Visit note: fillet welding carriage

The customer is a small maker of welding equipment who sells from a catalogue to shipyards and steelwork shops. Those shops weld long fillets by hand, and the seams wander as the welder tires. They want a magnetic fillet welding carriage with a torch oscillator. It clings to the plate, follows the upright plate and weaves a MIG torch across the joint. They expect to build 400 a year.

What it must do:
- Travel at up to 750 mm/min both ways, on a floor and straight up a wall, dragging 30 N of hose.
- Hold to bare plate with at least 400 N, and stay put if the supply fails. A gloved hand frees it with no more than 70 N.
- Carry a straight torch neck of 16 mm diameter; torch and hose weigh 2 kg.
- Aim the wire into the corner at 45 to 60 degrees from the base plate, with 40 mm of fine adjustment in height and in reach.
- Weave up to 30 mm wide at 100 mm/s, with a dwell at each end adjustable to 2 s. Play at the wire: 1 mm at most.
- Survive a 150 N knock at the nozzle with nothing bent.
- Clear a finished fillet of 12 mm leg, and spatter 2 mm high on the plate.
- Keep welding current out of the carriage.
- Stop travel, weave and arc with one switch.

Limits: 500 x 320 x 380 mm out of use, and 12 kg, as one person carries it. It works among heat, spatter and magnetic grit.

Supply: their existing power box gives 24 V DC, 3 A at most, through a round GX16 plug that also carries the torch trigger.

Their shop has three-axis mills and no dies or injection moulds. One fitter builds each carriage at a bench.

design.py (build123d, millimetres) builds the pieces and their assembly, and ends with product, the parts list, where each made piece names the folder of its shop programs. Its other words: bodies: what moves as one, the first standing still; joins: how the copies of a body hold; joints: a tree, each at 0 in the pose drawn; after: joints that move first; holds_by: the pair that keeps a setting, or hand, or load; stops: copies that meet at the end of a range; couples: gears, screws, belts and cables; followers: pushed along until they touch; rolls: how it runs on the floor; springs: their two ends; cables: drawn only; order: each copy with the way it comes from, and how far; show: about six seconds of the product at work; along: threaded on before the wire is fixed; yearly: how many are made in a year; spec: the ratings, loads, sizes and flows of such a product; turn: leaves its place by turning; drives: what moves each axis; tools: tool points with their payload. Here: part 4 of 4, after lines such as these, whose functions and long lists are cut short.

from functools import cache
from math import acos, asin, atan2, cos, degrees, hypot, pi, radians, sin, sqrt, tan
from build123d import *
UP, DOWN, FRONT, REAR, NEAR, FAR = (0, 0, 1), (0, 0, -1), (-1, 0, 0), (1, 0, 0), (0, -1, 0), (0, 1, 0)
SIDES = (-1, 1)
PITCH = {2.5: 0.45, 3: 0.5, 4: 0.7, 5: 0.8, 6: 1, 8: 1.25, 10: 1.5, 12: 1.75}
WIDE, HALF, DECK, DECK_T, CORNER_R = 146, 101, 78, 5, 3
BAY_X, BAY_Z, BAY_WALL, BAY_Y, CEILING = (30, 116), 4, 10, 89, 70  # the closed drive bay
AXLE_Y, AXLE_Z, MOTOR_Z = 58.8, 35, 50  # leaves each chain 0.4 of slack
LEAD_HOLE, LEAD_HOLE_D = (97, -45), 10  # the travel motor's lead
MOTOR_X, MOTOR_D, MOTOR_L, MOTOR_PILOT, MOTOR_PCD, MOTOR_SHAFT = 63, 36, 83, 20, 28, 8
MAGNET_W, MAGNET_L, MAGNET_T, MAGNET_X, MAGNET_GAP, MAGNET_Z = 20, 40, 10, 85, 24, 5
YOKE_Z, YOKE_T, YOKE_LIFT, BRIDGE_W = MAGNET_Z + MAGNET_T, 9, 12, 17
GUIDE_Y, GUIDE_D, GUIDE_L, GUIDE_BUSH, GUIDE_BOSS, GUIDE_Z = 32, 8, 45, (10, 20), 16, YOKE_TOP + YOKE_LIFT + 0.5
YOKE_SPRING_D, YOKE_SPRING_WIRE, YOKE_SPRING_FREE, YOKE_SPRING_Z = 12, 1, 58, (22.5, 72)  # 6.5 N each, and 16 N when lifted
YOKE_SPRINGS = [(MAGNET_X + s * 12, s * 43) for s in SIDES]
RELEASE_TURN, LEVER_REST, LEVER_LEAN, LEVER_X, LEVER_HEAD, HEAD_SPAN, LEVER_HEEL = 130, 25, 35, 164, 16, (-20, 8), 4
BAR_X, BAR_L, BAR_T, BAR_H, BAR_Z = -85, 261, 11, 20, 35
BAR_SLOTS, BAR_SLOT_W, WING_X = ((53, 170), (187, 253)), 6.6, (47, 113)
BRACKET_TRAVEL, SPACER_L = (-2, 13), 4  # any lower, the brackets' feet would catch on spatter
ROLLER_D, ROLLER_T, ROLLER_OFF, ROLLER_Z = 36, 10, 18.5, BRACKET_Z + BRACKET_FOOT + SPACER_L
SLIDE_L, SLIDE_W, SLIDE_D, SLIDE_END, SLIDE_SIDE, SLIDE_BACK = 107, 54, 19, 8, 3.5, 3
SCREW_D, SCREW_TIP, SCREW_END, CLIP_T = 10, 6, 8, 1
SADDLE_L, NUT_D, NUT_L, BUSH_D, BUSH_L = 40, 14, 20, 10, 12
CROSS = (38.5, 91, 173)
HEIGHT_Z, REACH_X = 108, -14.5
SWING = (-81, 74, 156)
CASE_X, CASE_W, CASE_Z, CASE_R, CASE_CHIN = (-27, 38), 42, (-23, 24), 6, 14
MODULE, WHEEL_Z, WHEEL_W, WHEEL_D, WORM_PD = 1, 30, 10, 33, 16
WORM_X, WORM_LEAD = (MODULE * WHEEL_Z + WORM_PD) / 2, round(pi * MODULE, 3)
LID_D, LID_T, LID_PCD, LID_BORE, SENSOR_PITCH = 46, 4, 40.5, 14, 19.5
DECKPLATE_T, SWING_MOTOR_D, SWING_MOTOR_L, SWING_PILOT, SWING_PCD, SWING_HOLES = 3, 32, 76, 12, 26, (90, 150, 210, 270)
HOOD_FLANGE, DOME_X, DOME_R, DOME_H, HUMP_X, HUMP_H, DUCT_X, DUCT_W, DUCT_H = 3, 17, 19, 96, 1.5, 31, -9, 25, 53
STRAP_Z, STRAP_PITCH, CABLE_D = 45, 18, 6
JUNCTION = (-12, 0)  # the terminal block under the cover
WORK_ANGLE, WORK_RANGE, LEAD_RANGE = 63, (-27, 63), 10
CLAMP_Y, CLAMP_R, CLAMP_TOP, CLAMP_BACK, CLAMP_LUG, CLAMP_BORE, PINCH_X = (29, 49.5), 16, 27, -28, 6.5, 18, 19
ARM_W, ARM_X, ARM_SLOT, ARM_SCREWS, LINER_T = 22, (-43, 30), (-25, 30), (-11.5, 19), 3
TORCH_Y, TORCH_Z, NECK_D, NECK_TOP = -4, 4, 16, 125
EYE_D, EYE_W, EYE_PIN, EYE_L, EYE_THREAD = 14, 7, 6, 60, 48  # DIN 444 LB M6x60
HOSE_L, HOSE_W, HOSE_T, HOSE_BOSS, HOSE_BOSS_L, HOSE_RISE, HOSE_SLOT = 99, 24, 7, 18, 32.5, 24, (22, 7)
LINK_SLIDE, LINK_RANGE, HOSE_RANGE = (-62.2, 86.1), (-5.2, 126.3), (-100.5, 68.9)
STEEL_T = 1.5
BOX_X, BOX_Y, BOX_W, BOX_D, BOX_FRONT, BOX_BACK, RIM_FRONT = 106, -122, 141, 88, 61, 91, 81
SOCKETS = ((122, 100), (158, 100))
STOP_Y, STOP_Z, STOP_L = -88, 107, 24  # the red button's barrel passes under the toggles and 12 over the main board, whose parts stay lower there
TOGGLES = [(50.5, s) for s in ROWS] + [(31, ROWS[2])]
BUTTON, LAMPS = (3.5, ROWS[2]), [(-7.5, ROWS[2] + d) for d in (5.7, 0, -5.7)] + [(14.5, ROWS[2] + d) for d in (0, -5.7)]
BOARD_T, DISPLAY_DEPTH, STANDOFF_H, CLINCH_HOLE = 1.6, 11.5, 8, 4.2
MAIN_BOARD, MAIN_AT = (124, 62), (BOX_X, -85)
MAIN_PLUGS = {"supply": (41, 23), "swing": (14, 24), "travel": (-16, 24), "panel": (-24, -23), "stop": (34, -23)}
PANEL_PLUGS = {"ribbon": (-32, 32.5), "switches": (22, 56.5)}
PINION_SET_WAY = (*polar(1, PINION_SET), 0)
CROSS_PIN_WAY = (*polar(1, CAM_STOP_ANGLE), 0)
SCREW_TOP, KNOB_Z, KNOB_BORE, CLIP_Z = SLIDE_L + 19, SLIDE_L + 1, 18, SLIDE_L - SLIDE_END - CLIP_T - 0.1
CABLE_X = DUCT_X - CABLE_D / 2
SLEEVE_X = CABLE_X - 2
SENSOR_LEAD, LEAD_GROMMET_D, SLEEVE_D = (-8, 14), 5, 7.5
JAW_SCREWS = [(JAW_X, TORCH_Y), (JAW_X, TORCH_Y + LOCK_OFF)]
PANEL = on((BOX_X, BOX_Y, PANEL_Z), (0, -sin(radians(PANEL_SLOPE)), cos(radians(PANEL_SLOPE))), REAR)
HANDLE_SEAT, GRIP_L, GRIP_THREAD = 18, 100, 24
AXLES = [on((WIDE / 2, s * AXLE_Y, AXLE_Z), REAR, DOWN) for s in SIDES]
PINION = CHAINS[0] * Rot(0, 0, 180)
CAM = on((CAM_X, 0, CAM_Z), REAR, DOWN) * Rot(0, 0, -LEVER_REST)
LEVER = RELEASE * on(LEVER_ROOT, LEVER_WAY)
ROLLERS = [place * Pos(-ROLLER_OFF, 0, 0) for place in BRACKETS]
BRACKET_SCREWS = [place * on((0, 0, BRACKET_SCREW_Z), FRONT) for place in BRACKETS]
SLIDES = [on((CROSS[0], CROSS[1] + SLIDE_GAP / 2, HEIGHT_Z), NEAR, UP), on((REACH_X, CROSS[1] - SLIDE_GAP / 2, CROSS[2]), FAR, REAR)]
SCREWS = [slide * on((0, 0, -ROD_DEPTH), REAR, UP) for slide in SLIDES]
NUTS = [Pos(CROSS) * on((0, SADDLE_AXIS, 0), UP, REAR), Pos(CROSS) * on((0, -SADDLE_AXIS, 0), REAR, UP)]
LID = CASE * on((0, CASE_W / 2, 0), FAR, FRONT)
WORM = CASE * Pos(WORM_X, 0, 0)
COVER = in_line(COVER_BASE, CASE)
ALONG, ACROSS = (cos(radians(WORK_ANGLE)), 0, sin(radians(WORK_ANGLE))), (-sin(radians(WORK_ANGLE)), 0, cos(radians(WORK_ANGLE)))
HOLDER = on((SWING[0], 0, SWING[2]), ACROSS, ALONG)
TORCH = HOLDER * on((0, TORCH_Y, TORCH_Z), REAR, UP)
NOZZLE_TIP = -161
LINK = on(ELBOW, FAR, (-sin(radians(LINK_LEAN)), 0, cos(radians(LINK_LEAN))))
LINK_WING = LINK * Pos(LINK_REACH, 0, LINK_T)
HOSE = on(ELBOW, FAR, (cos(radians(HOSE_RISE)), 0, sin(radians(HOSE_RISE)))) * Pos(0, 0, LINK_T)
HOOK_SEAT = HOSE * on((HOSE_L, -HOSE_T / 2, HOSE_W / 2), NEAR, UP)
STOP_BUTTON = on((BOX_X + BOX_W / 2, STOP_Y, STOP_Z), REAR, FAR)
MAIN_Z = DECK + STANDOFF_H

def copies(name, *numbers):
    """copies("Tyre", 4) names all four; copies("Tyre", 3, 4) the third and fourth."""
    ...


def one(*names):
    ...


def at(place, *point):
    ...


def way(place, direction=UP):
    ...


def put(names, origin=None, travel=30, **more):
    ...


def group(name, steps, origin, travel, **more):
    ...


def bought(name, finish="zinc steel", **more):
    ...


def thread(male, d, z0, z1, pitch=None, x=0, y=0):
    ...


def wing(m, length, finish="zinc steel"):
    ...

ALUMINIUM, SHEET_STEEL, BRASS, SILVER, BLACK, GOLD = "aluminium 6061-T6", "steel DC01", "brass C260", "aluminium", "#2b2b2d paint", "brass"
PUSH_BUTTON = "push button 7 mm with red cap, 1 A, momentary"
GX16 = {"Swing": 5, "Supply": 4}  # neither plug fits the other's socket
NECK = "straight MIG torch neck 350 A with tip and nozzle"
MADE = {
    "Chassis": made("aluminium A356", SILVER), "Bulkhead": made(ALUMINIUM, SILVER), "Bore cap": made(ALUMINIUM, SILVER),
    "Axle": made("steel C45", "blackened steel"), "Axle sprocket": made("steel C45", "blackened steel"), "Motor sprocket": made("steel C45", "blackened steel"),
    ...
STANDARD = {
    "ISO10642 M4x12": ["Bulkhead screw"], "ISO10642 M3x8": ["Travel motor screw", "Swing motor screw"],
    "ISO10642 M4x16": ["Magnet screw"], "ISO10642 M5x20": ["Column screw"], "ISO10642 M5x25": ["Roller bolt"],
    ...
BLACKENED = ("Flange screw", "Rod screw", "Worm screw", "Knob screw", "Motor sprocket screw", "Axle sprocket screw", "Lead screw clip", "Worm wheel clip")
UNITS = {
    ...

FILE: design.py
    "Carrying handle": bought("bridge handle 116 mm, PA6-GF30", "black plastic", material="PA6-GF30"),
    "Bar wing screw": wing(6, 25), "Link wing screw": wing(6, 16), "Elbow wing screw": wing(8, 40, GOLD),
    "Slide rod": bought("hardened and ground shaft 8 h6 x 107", "steel", material="hardened shaft steel"),
    "Slide bush": bought("wrapped bronze bush 8x10x12", "bronze", material="bronze"), "Thrust washer": bought("bronze thrust washer 10x16x1", "steel", material="bronze"),
    "Shaft seal": bought("radial shaft seal 12x22x5 NBR", "black rubber", material="rubber NBR"),
    "Angle sensor": bought("Hall angle sensor 5 V, analogue output, flanged", "black plastic", grams=8),
    "Junction block": bought("terminal block 5-way 6 A", "white plastic", grams=4), "Cable saddle": bought("strain-relief saddle for 6 mm cable, 5.2 high inside", material="steel"),
    "Eye bolt": bought("eye bolt DIN 444 LB M6x60", material="steel", threads=[thread(True, 6, EYE_L - EYE_THREAD, EYE_L)]), "Jaw washer": bought("washer ISO 7093 M6", material="steel"),
    "Torch neck": bought(NECK, GOLD, material="brass"), "Torch seal": bought(NECK, "red rubber", material="silicone"), "Torch sleeve": bought(NECK, "black plastic", material="bakelite"),
    "Contact tip": bought(NECK, "copper", material="copper"), "Gas nozzle": bought(NECK, "chrome", material="copper", grams=90),
    "Grip": bought("tapered handle M12 x 100, phenolic", "black plastic", material="bakelite", threads=[thread(False, 12, 0, GRIP_THREAD)]),
    "Grip nut": bought("dome nut DIN 1587, M12, plated", "chrome", material="steel", threads=[thread(False, 12, 0, 14.4)]),
    "Hook knob": bought("star knob M6 x 32, plated", "chrome", grams=25, threads=[thread(False, 6, 0, 15)]),
    "Grommet": bought("rubber grommet 8 mm", "black rubber", material="rubber NBR"),
    "Lead grommet": bought("rubber grommet 5 mm", "black rubber", material="rubber NBR"),
    **{name: bought(f"spring washer DIN 127 M{m}", material="spring steel")
       for name, m in (("Spring washer", 5), ("Arm spring washer", 5), ("Bracket spring washer", 5), ("Bar spring washer", 6), ("Pinch spring washer", 6), ("Post spring washer", 6))},
    "Cable sleeve": bought("rubber sleeve grommet 6 mm", "black rubber", material="rubber NBR"),
    **{f"{name} socket": bought(f"panel socket GX16, {pins} pins, 5 A", "nickel", grams=12, threads=[thread(True, 16, 0, -8, 1), thread(True, 16, 2, 8, 1)]) for name, pins in GX16.items()},
    "Socket nut": bought("panel nut M16x1", "nickel", material="brass", threads=[thread(False, 16, 0, 3, 1)]),
    **{f"{name} plug": bought(f"cable plug GX16, {pins} pins, 5 A", "nickel", grams=18, threads=[thread(False, 16, 2.5, 8, 1)]) for name, pins in GX16.items()},
    "Plug boot": bought("bend relief for GX16", "black rubber", material="rubber NBR"),
    "Two-digit display": bought("LED display 3621AS, 0.36 inch, 2 digits, red, common cathode", "black plastic", grams=3),
    "Three-digit display": bought("LED display 3361AS, 0.36 inch, 3 digits, red, common cathode", "black plastic", grams=4),
    "Mode lamp": bought("LED 3 mm red on a spacer", "#a01820 plastic", grams=0.3),
    "Potentiometer": bought("potentiometer 9 mm 10k, upright, M7 bush", "steel", grams=5, threads=[thread(True, 7, -STEEL_T, 4, 0.75)]),
    "Bush nut": bought("panel nut M7x0.75", "nickel", material="brass", threads=[thread(False, 7, 0, 2, 0.75)]),
    "Panel knob": bought("aluminium knob 14 x 17 for a 6 mm knurled shaft", "#55555a paint", grams=4),
    **{name: bought(f"toggle switch {kind}, 250 V 6 A, M12 bush", "chrome", grams=16, threads=[thread(True, 12, -STEEL_T, 7, 0.75)])
       for name, kind in (("Toggle switch", "two-pole on-off"), ("Weld toggle", "on-off-on"), ("Centring toggle", "momentary on-off-on"))},
    "Toggle nut": bought("panel nut M12x0.75", "nickel", material="brass", threads=[thread(False, 12, 0, 2, 0.75)]),
    "Toggle washer": bought("panel washer 12x17x0.5", "nickel", material="brass"),
    "Toggle boot": bought("toggle boot M12x0.75", "black rubber", material="rubber NBR", threads=[thread(False, 12, 2.5, 7, 0.75)]),
    "Mode button": bought(PUSH_BUTTON, "nickel", grams=4, threads=[thread(True, 7, -STEEL_T, 6, 0.75)]),
    "Button cap": bought(PUSH_BUTTON, "red plastic", material="ABS"),
    "Stop button": bought("emergency stop button 16 mm, latching, turned to release, break contact 24 V DC 3 A", "red plastic", grams=20, threads=[thread(True, 16, 0, -8, 1)]),
}
ENDS = ("near", "far")
SLIDE_UP = CLIP_Z - SADDLE_L / 2 - (CROSS[2] - HEIGHT_Z)
SLIDE_IN = CROSS[0] - REACH_X - SLIDE_END - SADDLE_L / 2
STROKE = CLIP_Z - SLIDE_END - SADDLE_L
FEED = PITCH[SCREW_D] / 360
ARM_RANGE = [ARM_SCREWS[1] - ARM_SLOT[1] - 0.25, ARM_SCREWS[0] - ARM_SLOT[0] + 0.25]
RAISED = {"height knob": SLIDE_UP / FEED}
BAR_RANGE = [WING_X[0] - BAR_X - BAR_SLOTS[0][1] - 0.3, WING_X[1] - BAR_X - BAR_SLOTS[1][0] + 0.3]


def axle_body(k):
    ends = [c for name in ("Axle bearing inner", "Wheel key", "Wheel hub", "Tyre", "Wheel washer", "Wheel nut") for c in copies(name, 2 * k - 1, 2 * k)]
    return [f"Axle-{k}", f"Axle sprocket-{k}", f"Axle sprocket screw-{k}", *ends]


def each(k, *names):
    return [f"{name}-{k}" for name in names]


def rings(name, k=1):
    return each(k, f"{name} bearing inner", f"{name} bearing outer")


def axle_steps(k):
    """The bearings are pressed on by their inner rings; the open chain is fed round both sprockets from below, and closed while it is slack."""
    return [put(f"Axle sprocket-{k}", DOWN, 60), put(f"Axle-{k}", REAR, 140), put(rings("Axle", 2 * k - 1), FRONT, 45), put(rings("Axle", 2 * k), REAR, 45),
            put(f"Axle sprocket screw-{k}", DOWN, 35), put(f"Chain-{k}", in_place="threaded"), put(f"Chain tensioner-{k}", DOWN, 30), put(f"Tensioner screw-{k}", FRONT, 35)]


def wheel_steps(k):
    out = (FRONT, REAR)[(k - 1) % 2]
    return [put(f"Wheel key-{k}", DOWN, 35), *group(f"wheel {k}", [put(f"Wheel hub-{k}"), put(f"Tyre-{k}", in_place="poured")], out, 40),
            put(f"Wheel washer-{k}", out), put(f"Wheel nut-{k}", out)]


def slide_steps(k):
    along, face = way(SCREWS[k - 1]), way(SLIDES[k - 1])
    return [put(f"Slide body-{k}", [-v for v in face], 30), put(copies("Slide rod", 2 * k - 1, 2 * k), along, 110), put(copies("Rod screw", 2 * k - 1, 2 * k), face, 10),
            put(f"Lead screw-{k}", along, 110), put(f"Lead screw clip-{k}", face, 20), put(f"Thrust washer-{k}", along), put(f"Slide knob-{k}", along), put(f"Knob screw-{k}", face, 10)]


def guide_steps(k):
    out = (0, SIDES[k - 1], 0)
    arm = [put(f"Roller bracket-{k}"), put(f"Roller bolt-{k}", DOWN), put(f"Roller spacer-{k + 2}", UP, 30),
           *group(f"roller {k}", [put(f"Guide roller-{k}"), put(rings("Roller", k), DOWN, 15)], UP, 60),
           *[put(f"Roller {name}-{k}", UP, 50) for name in ("spacer", "hood", "washer", "nut")],
           put(f"Guide bar-{k}", REAR, 10), put(f"Bracket washer-{k}", FRONT), put(f"Bracket spring washer-{k}", FRONT), put(f"Bracket screw-{k}", FRONT)]
    return [*group(f"guide arm {k}", arm, out, 40), *[put(copies(f"Bar {name}", 2 * k - 1, 2 * k), out, 40) for name in ("washer", "spring washer", "wing screw")]]


BEHIND, PANEL_UP, HOOK_UP = way(HOLDER, DOWN), way(PANEL), way(HOOK_SEAT)
OSCILLATOR_STEPS = [
    put("Gearcase-1"), put(rings("Lower"), UP, 50),
    *group("swing shaft", [put("Swing shaft-1"), put("Swing key-1", REAR, 10), put("Worm wheel-1", FAR, 35), put("Worm wheel clip-1", REAR, 20),
                           put(rings("Front"), NEAR, 40), put(rings("Back"), FAR, 20), put("Sensor magnet-1", FAR, 10)], FAR, 70),
    put("Shaft seal-1", NEAR, 35), put("Bearing lid-1", FAR, 20), put(copies("Lid screw", 3), FAR, 15),
    put("Angle sensor-1", FAR, 10), put(copies("Sensor screw", 2), FAR, 15),
    *group("worm", [put("Worm-1"), put(rings("Upper"), UP, 10)], UP, 45, lead=WORM_LEAD, at=at(WORM)), put("Worm shim-1", UP, 10),
    *group("swing motor", [put("Motor plate-1"), put(one("Swing motor", "Swing motor shaft"), UP, 20), put(copies("Swing motor screw", 4), DOWN, 15)], UP, 20),
    put("Junction block-1", UP, 10), put("Junction screw-1", UP, 15), put("Worm screw-1", REAR, 25), put("Grease plug-1", REAR, 10),
    put("Motor cover-1", UP, 85), put(copies("Flange screw", 4), UP, 100), put(copies("Long cover screw", 2), UP, 45),
    put("Cable sleeve-1", UP, 30), put("Lead grommet-1", FAR, 10), put("Cable saddle-1", FRONT), put(copies("Saddle screw", 2), FRONT),
    put("Swing key-2", REAR, 50), put("Insulating bush-1", NEAR, 30),
    *group("oscillator bracket", [put("Oscillator plate-1"), put("End plate-1", FRONT, 10), put(copies("End plate screw", 2), FRONT, 20)], REAR, 20),
    put(copies("Gearcase screw", 3), REAR, 100)]
HOLDER_STEPS = [
    put("Split clamp-1"), put("Clamp stop pin-1", FAR, 10), put("Torch arm-1", BEHIND, 10), *[put(copies(f"Arm {name}", 2), BEHIND, 20) for name in ("washer", "spring washer", "screw")],
    put("Jaw liner-1", ACROSS, 60), put("Fixed jaw-1", ACROSS, 60), put(copies("Jaw sleeve", 2), BEHIND, 15), put("Jaw pad-1", BEHIND, 10), put("Jaw plate-1", BEHIND, 10),
    put(copies("Spring washer", 2), BEHIND, 10), put(copies("Jaw screw", 2), BEHIND, 30),
    put("Eye bolt-1", NEAR, 20), put("Eye pin-1", ALONG, 30), put(one("Torch neck", "Torch seal", "Torch sleeve", "Contact tip", "Gas nozzle"), ACROSS, 70),
    put("Hinged jaw-1", ACROSS, 60), put("Jaw pin-1", ALONG, 30), *[put(c, ACROSS, 40) for c in one("Jaw washer", "Jaw spring", "Thumb wheel")]]
PANEL_DOWN = [-v for v in PANEL_UP]
PANEL_STEPS = [
    put("Faceplate-1"), put(copies("Small pane", 3) + copies("Large pane", 2), PANEL_DOWN, 5),
    *[step for k, (name, inward) in enumerate((("Front rail", FAR), ("Back rail", NEAR))) for step in group(name.lower(), [
        put(f"{name}-1"), put(copies("Rail nut", 2 * k + 1, 2 * k + 2), PANEL_DOWN, 5), put(copies("Rail nut", 2 * k + 5, 2 * k + 6), inward, 5)], PANEL_DOWN, 10)],
    put(copies("Faceplate screw", 4), PANEL_UP, 10),
    *group("display board", [put("Display board-1"), put(copies("Two-digit display", 3) + copies("Three-digit display", 2) + copies("Mode lamp", 5) + copies("Potentiometer", 5), PANEL_UP, 10)],
           PANEL_DOWN, 30),
    put(copies("Toggle switch", 2) + one("Weld toggle", "Centring toggle", "Mode button", "Button cap"), PANEL_DOWN, 35), put(copies("Toggle washer", 4), PANEL_UP),
    put(copies("Bush nut", 6) + copies("Toggle nut", 4), PANEL_UP), put(copies("Panel knob", 5) + copies("Toggle boot", 4), PANEL_UP)]
LIFT_STEPS = [
    put("Release cam-1"), *group("yoke", [put("Magnet yoke-1"), put(copies("Yoke rod", 2), DOWN, 50)], UP, 20),
    *[put(c, FRONT, 25) for c in ("Friction washer-1", "Bulkhead-1", "Friction washer-2", "Keyed washer-1", *copies("Disc spring", 2), "Brake nut-1")]]
ORDER = [
    put("Chassis-1"), put(copies("Yoke bush", 2), DOWN, 60), put(copies("Yoke spring", 2), DOWN, 75),
    *group("magnet lift", LIFT_STEPS, DOWN, 75), put(copies("Bulkhead screw", 2), UP, 20), put("Cam stop pin-1", REAR, 45),
    *group("travel motor", [put(one("Travel motor", "Travel motor shaft")), put("Motor key-1", UP, 10)], REAR, 110),
    put(copies("Travel motor screw", 4), FRONT, 70), put("Motor sprocket-1", FRONT, 60), put("Motor sprocket screw-1", way(PINION, PINION_SET_WAY), 55), *axle_steps(2), *axle_steps(1),
    put("Bore cap-1", FRONT, 35), put("Bore cap-2", REAR, 15), *[step for k in (1, 2, 3, 4) for step in wheel_steps(k)],
    *group("release shaft", [put("Release shaft-1"), put("Release lever-1", way(LEVER), 20)], REAR, 60), put("Cam cross pin-1", way(CAM, CROSS_PIN_WAY), 30),
    *[step for k in (1, 2, 3, 4) for step in (put(f"Magnet-{k}", DOWN, 20), put(f"Magnet screw-{k}", DOWN, 25))],
    *group("guard", [put("Spatter guard-1"), put(one("Near cheek", "Far cheek"), REAR, 30), put(copies("Cheek rivet", 4), FRONT, 10)], FRONT, 40),
    put(copies("Guard screw", 4), FRONT, 15), put("Bottom cover-1", DOWN, 20), put(copies("Cover screw", 2), FRONT, 35), put(copies("Cover screw", 3, 4), REAR, 35),
    put("Rating plate-1", UP, 10), put(copies("Plate rivet", 4), UP, 10),
    put("Carrying handle-1", FAR, 10), put(copies("Handle screw", 2), FAR, 55),
    put(copies("Post stud", 2), UP, 15), put("Post-1", UP, 30), *[put(copies(f"Post {name}", 2), UP, 20) for name in ("washer", "spring washer", "nut")],
    *group("foot", [put("Slide foot-1"), put("Slide column-1", UP, 10), put(copies("Column screw", 2), DOWN, 25)], UP, 10), put(copies("Foot screw", 4), UP, 20),
    *group("cross slide", [put("Saddle-1"), put(["Lead nut-1", "Slide bush-2", "Slide bush-4"], UP, 35), put(["Slide bush-1", "Slide bush-3"], DOWN, 20),
                           put(["Lead nut-2", "Slide bush-6", "Slide bush-8"], REAR, 35), put(["Slide bush-5", "Slide bush-7"], FRONT, 20), *slide_steps(1), *slide_steps(2)], UP, 60),
    put(copies("Pad screw", 4), FAR, 20), *group("oscillator", OSCILLATOR_STEPS, UP, 70), put(copies("Pad screw", 5, 8), NEAR, 20),
    *group("torch holder", HOLDER_STEPS, NEAR, 30), put("Pinch washer-1", ACROSS, 20), put("Pinch spring washer-1", ACROSS, 20), put("Pinch screw-1", ACROSS, 25),
    *group("box", [put("Box base-1"), put(copies("Standoff", 4), DOWN, 15), put("Box shell-1", UP, 95)], UP, 15), put(copies("Box screw", 4), UP, 100), put("Grommet-1", UP, 100),
    put(one("Swing socket", "Supply socket"), FAR, 20), put(copies("Socket nut", 2), NEAR, 15), put("Main board-1", UP, 90), put(copies("Board screw", 4), UP, 90),
    put("Stop button-1", REAR, 35), put("Socket nut-3", FRONT, 30),
    *group("panel", PANEL_STEPS, UP, 70), put(copies("Rail screw", 2), NEAR, 10), put(copies("Rail screw", 3, 4), FAR, 10),
    put(one("Swing plug", "Supply plug"), FAR, 15), put("Plug boot-1", FAR, 15), put("Heat shield-1", UP, 15), put(copies("Shield screw", 2), UP, 15),
    *group("grip", [put("Grip-1"), put("Grip stud-1", NEAR, 30)], FAR, 30), put("Grip washer-1", NEAR, 20), put("Grip nut-1", NEAR, 20),
    *group("hose support", [put("Hose link-1"), put("Hose arm-1", FAR, 10), put("Elbow washer-1", FAR, 10), put("Elbow wing screw-1", FAR, 50), put("Hook washer-1", HOOK_UP, 10),
                            *group("hook", [put("Hook stud-1"), put("Hose hook-1", HOOK_UP, 10)], HOOK_UP, 25), put("Hook knob-1", [-v for v in HOOK_UP], 20)], FAR, 15),
    put("Link washer-1", FAR, 10), put("Link wing screw-1", FAR, 20), *guide_steps(1), *guide_steps(2)]


def cable(d, finish, *points):
    """Points are (body, x, y, z); the cable passes each in the direction of its neighbours, or in the one given after z."""
    places = [Vector(p[1:4]) for p in points]
    ways = [Vector(p[4]) if len(p) > 4 else places[min(k + 1, len(places) - 1)] - places[max(k - 1, 0)] for k, p in enumerate(points)]
    return {"d": d, "finish": finish, "through": [[p[0], [round(v, 1) for v in q], [round(v, 3) for v in w.normalized()]] for p, q, w in zip(points, places, ways)]}


F, R = "frame", "reach slide"
BOARD_TOP = MAIN_Z + BOARD_T
SOCKET_Y = BOX_Y + BOX_D


def board_plug(name, direction=DOWN):
    return F, MAIN_AT[0] + MAIN_PLUGS[name][0], MAIN_AT[1] + MAIN_PLUGS[name][1], BOARD_TOP + 1, direction


# Rails: 24 V (fuse 2 A, reverse diode); VM, 24 V after one pole of the run/stop toggle, for the travel bridge; VS, from VM by a diode, for the swing bridge;
# RUN, 24 V after the toggle's other pole, for the relay's coil alone; 5 V, 0.5 A from the board's converter.
# Travel motor (0.4 A at full traction, limited to 0.7 A to spare its gearhead) and its Hall encoder: bridge U3 and a counter input, by the black lead through the deck.
# Swing motor (0.7 A, limited to 1 A) and the angle sensor: bridge U4 and an analogue input, by the swing socket, the grey cable and the junction block.
# Torch trigger: the dry contact of relay K1, by pins 3 and 4 of the supply socket and the second dark cable, which branches off the first behind its plug.
# Stop (Toggle switch-2) cuts travel, swing and arc at once by its own contacts. To end a seam with crater fill and centring, the weld toggle goes to off first.
# At stop, the centring toggle feeds VS through Q2 for as long as it is held, so that the torch can be aimed; that never reaches the relay,
# and the controller, which reads the toggle through 47k against 4k7, can't turn Q2 on. The magnet needs no power.
# Stop button: its break contact is cut into the 24 V wire from the supply socket, ahead of every rail, so it stops centring too.
# When power returns, the controller holds both bridges and K1 off until VM has been off, so that a reset restarts nothing.
# Displays, lamps and potentiometers: on the display board; the weld and centring toggles (two inputs each), the direction toggle (Toggle switch-1)
# and the mode button: wired to it; one ribbon of 20 leads on to the main board.
CABLES = [
    cable(CABLE_D, "#b4b4b0 rubber", (R, *at(COVER, SLEEVE_X, 0, 12), UP), (R, *at(COVER, SLEEVE_X, 0, HUMP_H), UP), (R, *at(COVER, CABLE_X, 0, STRAP_Z + 3), UP),
          (R, -82, 56, 249), (R, -54, 48, 240), (F, -12, 36, 224), (F, 35, 21, 199), (F, 73, 2, 166), (F, 84, -11, 124), (F, 60, -20, 92),
          (F, 31, -10, 88), (F, 21, 20, 84), (F, 32, 47, 84), (F, 64, 56, 94), (F, 102, 56, 99),
          (F, SOCKETS[0][0], SOCKET_Y + 64, SOCKETS[0][1], NEAR), (F, SOCKETS[0][0], SOCKET_Y + 21, SOCKETS[0][1], NEAR)),
    cable(7.5, "#3c3c3e rubber", (F, SOCKETS[1][0], SOCKET_Y + 21, SOCKETS[1][1], FAR), (F, SOCKETS[1][0], SOCKET_Y + 42, SOCKETS[1][1], FAR), (F, 156, 86, 95), (F, 172, 132, 68),
          (F, 212, 163, 42), (F, 250, 142, 38), (F, 266, 55, 40), (F, 283, -54, 40), (F, 300, -120, 4, NEAR)),
    cable(6.5, "#3c3c3e rubber", (F, 156, 86, 95, FAR), (F, 176, 136, 58), (F, 222, 172, 22), (F, 263, 136, 10), (F, 283, 60, 6), (F, 291, -55, 4), (F, 292, -120, 4, NEAR)),
    cable(3, "black rubber", (R, *at(LID, 0, 6.5, LID_T + 5.5), UP), (R, *at(COVER, SENSOR_LEAD[0] + 2, CASE_W / 2 + 11, 2)), (R, *at(COVER, SENSOR_LEAD[0], CASE_W / 2, SENSOR_LEAD[1]), NEAR),
          (R, *at(COVER, JUNCTION[0] + 3, 6, 10))),
    cable(2, "red rubber", (R, *at(COVER, JUNCTION[0] + 5, 0, 6), REAR), (R, *at(COVER, -2.5, 0, 20), UP), (R, *at(COVER, -2, 0, 40), UP), (R, *at(COVER, DOME_X - 15, 0, 54), UP),
          (R, *at(COVER, DOME_X - 15, 0, SWING_MOTOR_L + 1), UP), (R, *at(COVER, DOME_X - 3, 0, SWING_MOTOR_L + 0.5), DOWN)),
    cable(3.2, "black rubber", (F, MOTOR_X + MOTOR_L - 7, -17.8, MOTOR_Z, FRONT), (F, 106, -17.9, MOTOR_Z, FRONT), (F, 99, -29, 54), (F, *LEAD_HOLE, CEILING - 2, UP), (F, *LEAD_HOLE, DECK + 14, UP),
          (F, 94, -53, 106), board_plug("travel")),
    *[cable(3.5, "black rubber", (F, x, SOCKET_Y - 13, z, NEAR), board_plug(name)) for (x, z), name in zip(SOCKETS, ("swing", "supply"))],
    cable(1.2, "grey plastic", (F, *at(PANEL, *PANEL_PLUGS["ribbon"], -DISPLAY_DEPTH - BOARD_T - 1), DOWN), (F, MAIN_AT[0] - 28, -98, 110), board_plug("panel")),
    cable(3.5, "red rubber", (F, *at(PANEL, *TOGGLES[2], -21.5), DOWN), board_plug("stop")),
    cable(3, "red rubber", (F, *at(STOP_BUTTON, 0, 0, -STOP_L), FRONT), board_plug("supply")),
    *[cable(1.6, "black rubber", (F, *at(PANEL, *place, -depth), DOWN), (F, *at(PANEL, *[(a + b) / 2 for a, b in zip(place, PANEL_PLUGS["switches"])], -32)),
            (F, *at(PANEL, *PANEL_PLUGS["switches"], -DISPLAY_DEPTH - BOARD_T - 1), UP))
      for place, depth in ((TOGGLES[0], 21.5), (TOGGLES[1], 21.5), (TOGGLES[3], 21.5), (BUTTON, 18))],
]

# Medium-strength thread lock, which a key or spanner undoes
THREAD_LOCKED = [
    *[(c, "Chassis-1") for c in copies("Post stud", 2)], *[(f"Wheel nut-{k}", f"Axle-{(k + 1) // 2}") for k in (1, 2, 3, 4)],
    *[each(k, f"{name} screw", name) for name, k in (("Motor sprocket", 1), ("Axle sprocket", 1), ("Axle sprocket", 2), ("Worm", 1))],
    *[each(k, "Knob screw", "Slide knob") for k in (1, 2)], *[(c, "Magnet yoke-1") for c in copies("Magnet screw", 4)], one("Grease plug", "Gearcase")]

product = {
    "name": "Magnetic fillet welding carriage with torch oscillator",
    "yearly": 400,
    "pieces": {name: {"folder": name.lower().replace(" ", "_")} | facts for name, facts in MADE.items()}
    | {name: bought(size, "blackened steel" if name in BLACKENED else "steel" if "BEARING" in size else "zinc steel") for size, names in STANDARD.items() for name in names} | UNITS,
    "bodies": {
        F: ["Chassis-1"],
        "motor shaft": one("Travel motor shaft", "Motor key", "Motor sprocket", "Motor sprocket screw"),
        **{f"{end} axle": axle_body(k) for k, end in enumerate(ENDS, 1)},
        "magnet": one("Magnet yoke") + copies("Yoke rod", 2) + copies("Magnet", 4) + copies("Magnet screw", 4),
        "release": one("Release cam", "Keyed washer", "Brake nut", "Cam cross pin", "Release shaft", "Release lever") + copies("Friction washer", 2) + copies("Disc spring", 2),
        **{f"{end} bar": each(k, "Guide bar", "Bracket washer", "Bracket spring washer", "Bracket screw") for k, end in enumerate(ENDS, 1)},
        **{f"{end} bracket": each(k, "Roller bracket", "Roller bolt", "Roller bearing inner", "Roller spacer", "Roller hood", "Roller washer", "Roller nut")
           + each(k + 2, "Roller spacer") for k, end in enumerate(ENDS, 1)},
        **{f"{end} roller": each(k, "Guide roller", "Roller bearing outer") for k, end in enumerate(ENDS, 1)},
        **{name: each(k, "Lead screw", "Lead screw clip", "Thrust washer", "Slide knob", "Knob screw") for k, name in enumerate(("height screw", "reach screw"), 1)},
        "saddle": ["Saddle-1", *copies("Slide bush", 8), *copies("Lead nut", 2)],
        R: ["Slide body-2", *copies("Slide rod", 3, 4), *copies("Rod screw", 3, 4), *copies("Pad screw", 5, 8),
            *one("Oscillator plate", "End plate", "Gearcase", "Shaft seal", "Front bearing outer", "Back bearing outer", "Lower bearing outer", "Upper bearing outer", "Bearing lid",
                 "Worm shim", "Grease plug", "Angle sensor", "Motor plate", "Swing motor", "Junction block", "Junction screw", "Motor cover", "Cable sleeve", "Lead grommet", "Cable saddle"),
            *copies("End plate screw", 2), *copies("Gearcase screw", 3), *copies("Lid screw", 3), *copies("Sensor screw", 2), *copies("Swing motor screw", 4),
            *copies("Flange screw", 4), *copies("Long cover screw", 2), *copies("Saddle screw", 2)],
        "worm": one("Worm", "Worm screw", "Swing motor shaft", "Lower bearing inner", "Upper bearing inner"),
        "swing shaft": one("Swing shaft", "Worm wheel", "Worm wheel clip", "Sensor magnet", "Insulating bush", "Front bearing inner", "Back bearing inner") + copies("Swing key", 2),
        "clamp": one("Split clamp", "Clamp stop pin", "Pinch washer", "Pinch spring washer", "Pinch screw") + copies("Arm washer", 2) + copies("Arm spring washer", 2) + copies("Arm screw", 2),
        "torch arm": one("Torch arm"),
        # The torch can also be slid along in the jaws, and the jaw swings open to change it
        "torch": one("Jaw liner", "Fixed jaw", "Hinged jaw", "Eye bolt", "Jaw washer", "Jaw spring", "Thumb wheel", "Torch neck", "Torch seal", "Torch sleeve", "Contact tip", "Gas nozzle")
        + one("Jaw pin", "Eye pin", "Jaw pad", "Jaw plate") + copies("Jaw sleeve", 2) + copies("Jaw screw", 2) + copies("Spring washer", 2),
        "hose link": one("Hose link", "Elbow washer", "Elbow wing screw"),
        "hose arm": one("Hose arm", "Hook washer", "Hook stud", "Hose hook", "Hook knob"),
    },
    "joins": [
        *[[f"Axle bearing inner-{k}", f"Axle-{(k + 1) // 2}", "press"] for k in (1, 2, 3, 4)],
        *[[f"Tyre-{k}", f"Wheel hub-{k}", "overmould"] for k in (1, 2, 3, 4)], *[[c, "Chassis-1", "press"] for c in copies("Bore cap", 2) + copies("Plate rivet", 4)],
        *[[c, "Chassis-1", "press"] for c in copies("Yoke bush", 2) + one("Cam stop pin")], *[[c, "Magnet yoke-1", "press"] for c in copies("Yoke rod", 2)],
        *[[c, "Release shaft-1", "press"] for c in one("Cam cross pin", "Release lever")],
        *[[f"Roller bearing outer-{k}", f"Guide roller-{k}", "press"] for k in (1, 2)], *[[c, "Saddle-1", "press"] for c in copies("Slide bush", 8) + copies("Lead nut", 2)],
        ["Shaft seal-1", "Gearcase-1", "press"],
        *[[c, "Swing shaft-1", "press"] for c in one("Front bearing inner", "Back bearing inner")],
        ["Upper bearing inner-1", "Worm-1", "press"], *[[c, "Swing shaft-1", "glue"] for c in one("Worm wheel", "Sensor magnet", "Insulating bush")],
        ["Clamp stop pin-1", "Split clamp-1", "press"], ["Eye pin-1", "Fixed jaw-1", "press"], ["Jaw pin-1", "Hinged jaw-1", "press"],
        ["Hose hook-1", "Hook stud-1", "weld"], ["Box shell-1", "Box base-1", "weld"],  # both TIG
        *[[*pair, "glue"] for pair in THREAD_LOCKED],
        *[[c, "Box base-1", "press"] for c in copies("Standoff", 4)], ["Plug boot-1", "Swing plug-1", "press"],
        *[[c, "Faceplate-1", "glue"] for c in copies("Small pane", 3) + copies("Large pane", 2)],
        *[[c, "Back rail-1" if k % 4 > 1 else "Front rail-1", "press"] for k, c in enumerate(copies("Rail nut", 8))],
        *[[c, "Display board-1", "solder"] for c in copies("Two-digit display", 3) + copies("Three-digit display", 2) + copies("Mode lamp", 5) + copies("Potentiometer", 5)],
        *[[f"Panel knob-{k}", f"Potentiometer-{k}", "press"] for k in range(1, 6)],
    ],
    "joints": [
        {"name": "travel", "type": "hinge", "on": F, "moves": "motor shaft", "at": [MOTOR_X, 0, MOTOR_Z], "axis": FRONT},
        *[{"name": f"{end} axle", "type": "hinge", "on": F, "moves": f"{end} axle", "at": at(place), "axis": FRONT} for end, place in zip(ENDS, AXLES)],
        {"name": "magnet release", "type": "hinge", "on": F, "moves": "release", "at": at(CAM), "axis": FRONT, "range": [0, RELEASE_TURN],
         "holds_by": one("Friction washer", "Bulkhead")},  # the brake outholds the magnet at every angle, so the lever moves only as fast as the hand
        {"name": "magnet", "type": "slide", "on": F, "moves": "magnet", "at": [MAGNET_X, 0, GUIDE_Z + GUIDE_BUSH[1] / 2], "axis": UP, "range": [0, YOKE_LIFT]},

        *[{"name": f"{end} bar", "type": "slide", "on": F, "moves": f"{end} bar", "at": [sum(WING_X) / 2, s * (HALF + BAR_T / 2), BAR_Z], "axis": REAR, "range": BAR_RANGE,
           "holds_by": [f"Bar washer-{2 * k - 1}", f"Guide bar-{k}"]} for k, (s, end) in enumerate(zip(SIDES, ENDS), 1)],
        *[{"name": f"{end} roller height", "type": "slide", "on": f"{end} bar", "moves": f"{end} bracket", "at": at(place), "axis": UP, "range": BRACKET_TRAVEL,
           "holds_by": each(k, "Bracket washer", "Roller bracket")} for k, (end, place) in enumerate(zip(ENDS, BRACKET_SCREWS), 1)],
        *[{"name": f"{end} roller", "type": "hinge", "on": f"{end} bracket", "moves": f"{end} roller", "at": at(place, 0, 0, ROLLER_Z + 2.5), "axis": UP} for end, place in zip(ENDS, ROLLERS)],
        {"name": "height knob", "type": "hinge", "on": F, "moves": "height screw", "at": at(SCREWS[0], 0, 0, SLIDE_L - 4), "axis": DOWN,
         "range": [(SLIDE_UP - STROKE) / FEED, SLIDE_UP / FEED], "after": {"work angle": 45}, "holds_by": each(1, "Lead screw", "Lead nut")},
        {"name": "height", "type": "slide", "on": F, "moves": "saddle", "at": at(NUTS[0]), "axis": UP, "range": [SLIDE_UP - STROKE, SLIDE_UP], "after": {"work angle": 45}},
        {"name": "reach", "type": "slide", "on": "saddle", "moves": R, "at": at(NUTS[1]), "axis": REAR, "range": [SLIDE_IN - STROKE, SLIDE_IN]},
        {"name": "reach knob", "type": "hinge", "on": R, "moves": "reach screw", "at": at(SCREWS[1], 0, 0, SLIDE_L - 4), "axis": REAR, "range": [(SLIDE_IN - STROKE) / FEED, SLIDE_IN / FEED],
         "holds_by": each(2, "Lead screw", "Lead nut")},
        {"name": "swing", "type": "hinge", "on": R, "moves": "swing shaft", "at": SWING, "axis": FAR, "range": [-15, 15], "after": RAISED},
        {"name": "worm", "type": "hinge", "on": R, "moves": "worm", "at": at(WORM), "axis": UP},
        {"name": "work angle", "type": "hinge", "on": "swing shaft", "moves": "clamp", "at": [SWING[0], sum(CLAMP_Y) / 2, SWING[2]], "axis": FAR, "range": WORK_RANGE,
         "after": RAISED, "holds_by": one("Split clamp", "Insulating bush")},
        {"name": "torch arm", "type": "slide", "on": "clamp", "moves": "torch arm", "at": at(HOLDER, sum(ARM_SCREWS) / 2, sum(CLAMP_Y) / 2, CLAMP_BACK), "axis": ALONG,
         "range": ARM_RANGE, "after": RAISED, "holds_by": one("Split clamp", "Torch arm")},
        {"name": "lead angle", "type": "hinge", "on": "torch arm", "moves": "torch", "at": at(HOLDER, *JAW_SCREWS[0], CLAMP_BACK), "axis": ACROSS, "range": [-LEAD_RANGE, LEAD_RANGE],
         "holds_by": one("Jaw liner", "Torch arm")},
        {"name": "hose link", "type": "turn-slide", "on": F, "moves": "hose link", "at": at(LINK_WING), "axis": way(LINK, REAR), "about": NEAR,
         "range": {"slide": LINK_SLIDE, "turn": LINK_RANGE}, "holds_by": one("Post", "Hose link")},
        {"name": "hose arm", "type": "hinge", "on": "hose link", "moves": "hose arm", "at": at(HOSE, 0, 0, HOSE_BOSS_L / 2), "axis": NEAR, "range": HOSE_RANGE, "holds_by": one("Hose link", "Hose arm")},
    ],
    "stops": [
        *[{"joint": "magnet release", "at": end, "between": one("Cam stop pin", "Release cam")} for end in (0, RELEASE_TURN)],
        *[{"joint": f"{end} bar", "at": BAR_RANGE[j], "between": [f"Guide bar-{k}", f"Bar wing screw-{2 * k - 1 + j}"]} for k, end in enumerate(ENDS, 1) for j in (0, 1)],
        *[{"joint": f"{end} roller height", "at": z, "between": each(k, "Roller bracket", "Bracket screw")} for k, end in enumerate(ENDS, 1) for z in BRACKET_TRAVEL],
        {"joint": "height", "at": SLIDE_UP - STROKE, "between": ["Saddle-1", "Slide body-1"]}, {"joint": "height", "at": SLIDE_UP, "between": ["Saddle-1", "Lead screw clip-1"]},
        {"joint": "reach", "at": SLIDE_IN, "between": ["Saddle-1", "Slide body-2"]}, {"joint": "reach", "at": SLIDE_IN - STROKE, "between": ["Saddle-1", "Lead screw clip-2"]},
        *[{"joint": "work angle", "at": end, "between": one("Clamp stop pin", "Insulating bush")} for end in WORK_RANGE],
        *[{"joint": "torch arm", "at": end, "between": ["Torch arm-1", f"Arm screw-{k}"]} for end, k in zip(ARM_RANGE, (2, 1))],
        *[{"joint": "lead angle", "at": s * LEAD_RANGE, "between": ["Jaw sleeve-2", "Torch arm-1"]} for s in SIDES],
        *[{"joint": "hose link.turn", "at": end, "between": one("Hose link", "Grip")} for end in LINK_RANGE],
        *[{"joint": "hose link.slide", "at": end, "between": one(name, "Link wing screw")} for end, name in zip(LINK_SLIDE, ("Hose link", "Hose arm"))],
        *[{"joint": "hose arm", "at": end, "between": pair} for end, pair in zip(HOSE_RANGE, (["Hook knob-1", "Bore cap-2"], one("Hose hook", "Hose link")))],
    ],
    "couples": [
        *[{"follows": f"{end} axle", "drive": "travel", "between": [f"Axle sprocket-{k}", "Motor sprocket-1"], "belt": f"Chain-{k}"} for k, end in enumerate(ENDS, 1)],
        {"follows": "height", "drive": "height knob", "ratio": FEED, "between": each(1, "Lead nut", "Lead screw")},
        {"follows": "reach", "drive": "reach knob", "ratio": FEED, "between": each(2, "Lead nut", "Lead screw")},
        {"follows": "worm", "drive": "swing", "ratio": WHEEL_Z, "between": one("Worm", "Worm wheel")},
    ],
    "followers": [{"joint": "magnet", "between": one("Magnet yoke", "Release cam"), "toward": -1}],
    "springs": [{"copy": f"Yoke spring-{k}", "from": ["magnet", [*spot, YOKE_SPRING_Z[0]]], "to": [F, [*spot, YOKE_SPRING_Z[1]]]} for k, spot in enumerate(YOKE_SPRINGS, 1)],
    "rolls": {"along": FAR, "wheels": [[f"{ENDS[(k - 1) // 2]} axle", f"Tyre-{k}"] for k in (1, 2, 3, 4)], "driven_by": "near axle"},
    # Travel: 8.1 rpm and the gearhead's rated 3.5 N m, through chains of 2 to 1, give 890 mm/min and 200 N on 70 mm wheels.
    # Unpowered, the motor's friction should hold about 5 N m at the gearhead, which is to be tested; on a wall the laden carriage asks 2.6 with the hose pulling.
    # Swing: 21 mN m x 20 x 0.75 x 30 x 0.38 = 3.6 N m at 50 degrees a second; the worm locks itself. The rated torque is 233 N on the teeth, 230 MPa between the flanks.
    "drives": [{"joint": "travel", "by": one("Travel motor", "Travel motor shaft"), "rated": 3.5, "peak": 7, "speed": 49, "brake": False},
               {"joint": "swing", "by": one("Swing motor", "Swing motor shaft"), "rated": 3.5, "peak": 5, "speed": 50, "brake": False}],
    "tools": [{"on": "Torch sleeve-1", "at": at(TORCH, 0, 0, NOZZLE_TIP), "payload_kg": 2}],
    "cables": CABLES,
    "order": ORDER,
    "show": [
        {"move": {"near bar": -38, "far bar": -33, "reach knob": 24 / FEED, "work angle": 8}, "seconds": 0.8},
        {"move": {"height knob": -9 / FEED}, "seconds": 0.5},
        *[{"move": {"travel": 60 * k, "swing": 2 * SIDES[k % 2]}, "seconds": 0.4, "steady": True} for k in range(1, 8)],
        {"move": {"height knob": 12 / FEED, "swing": 0}, "seconds": 0.5},
        *[{"move": {"swing": s * 15}, "seconds": 0.6} for s in SIDES],
        {"move": {"swing": 0, "magnet release": RELEASE_TURN}, "seconds": 0.7},
    ],
    "spec": {"size": [435, 280, 330], "grams": 10200, "volts": 24, "watts": 35,
             "flows": [{"of": "shielding gas", "bar": 1, "in": at(TORCH, 0, 0, NECK_TOP - 2), "out": at(TORCH, 6.5, 0, NOZZLE_TIP + 3), "bore": 2}]},
}
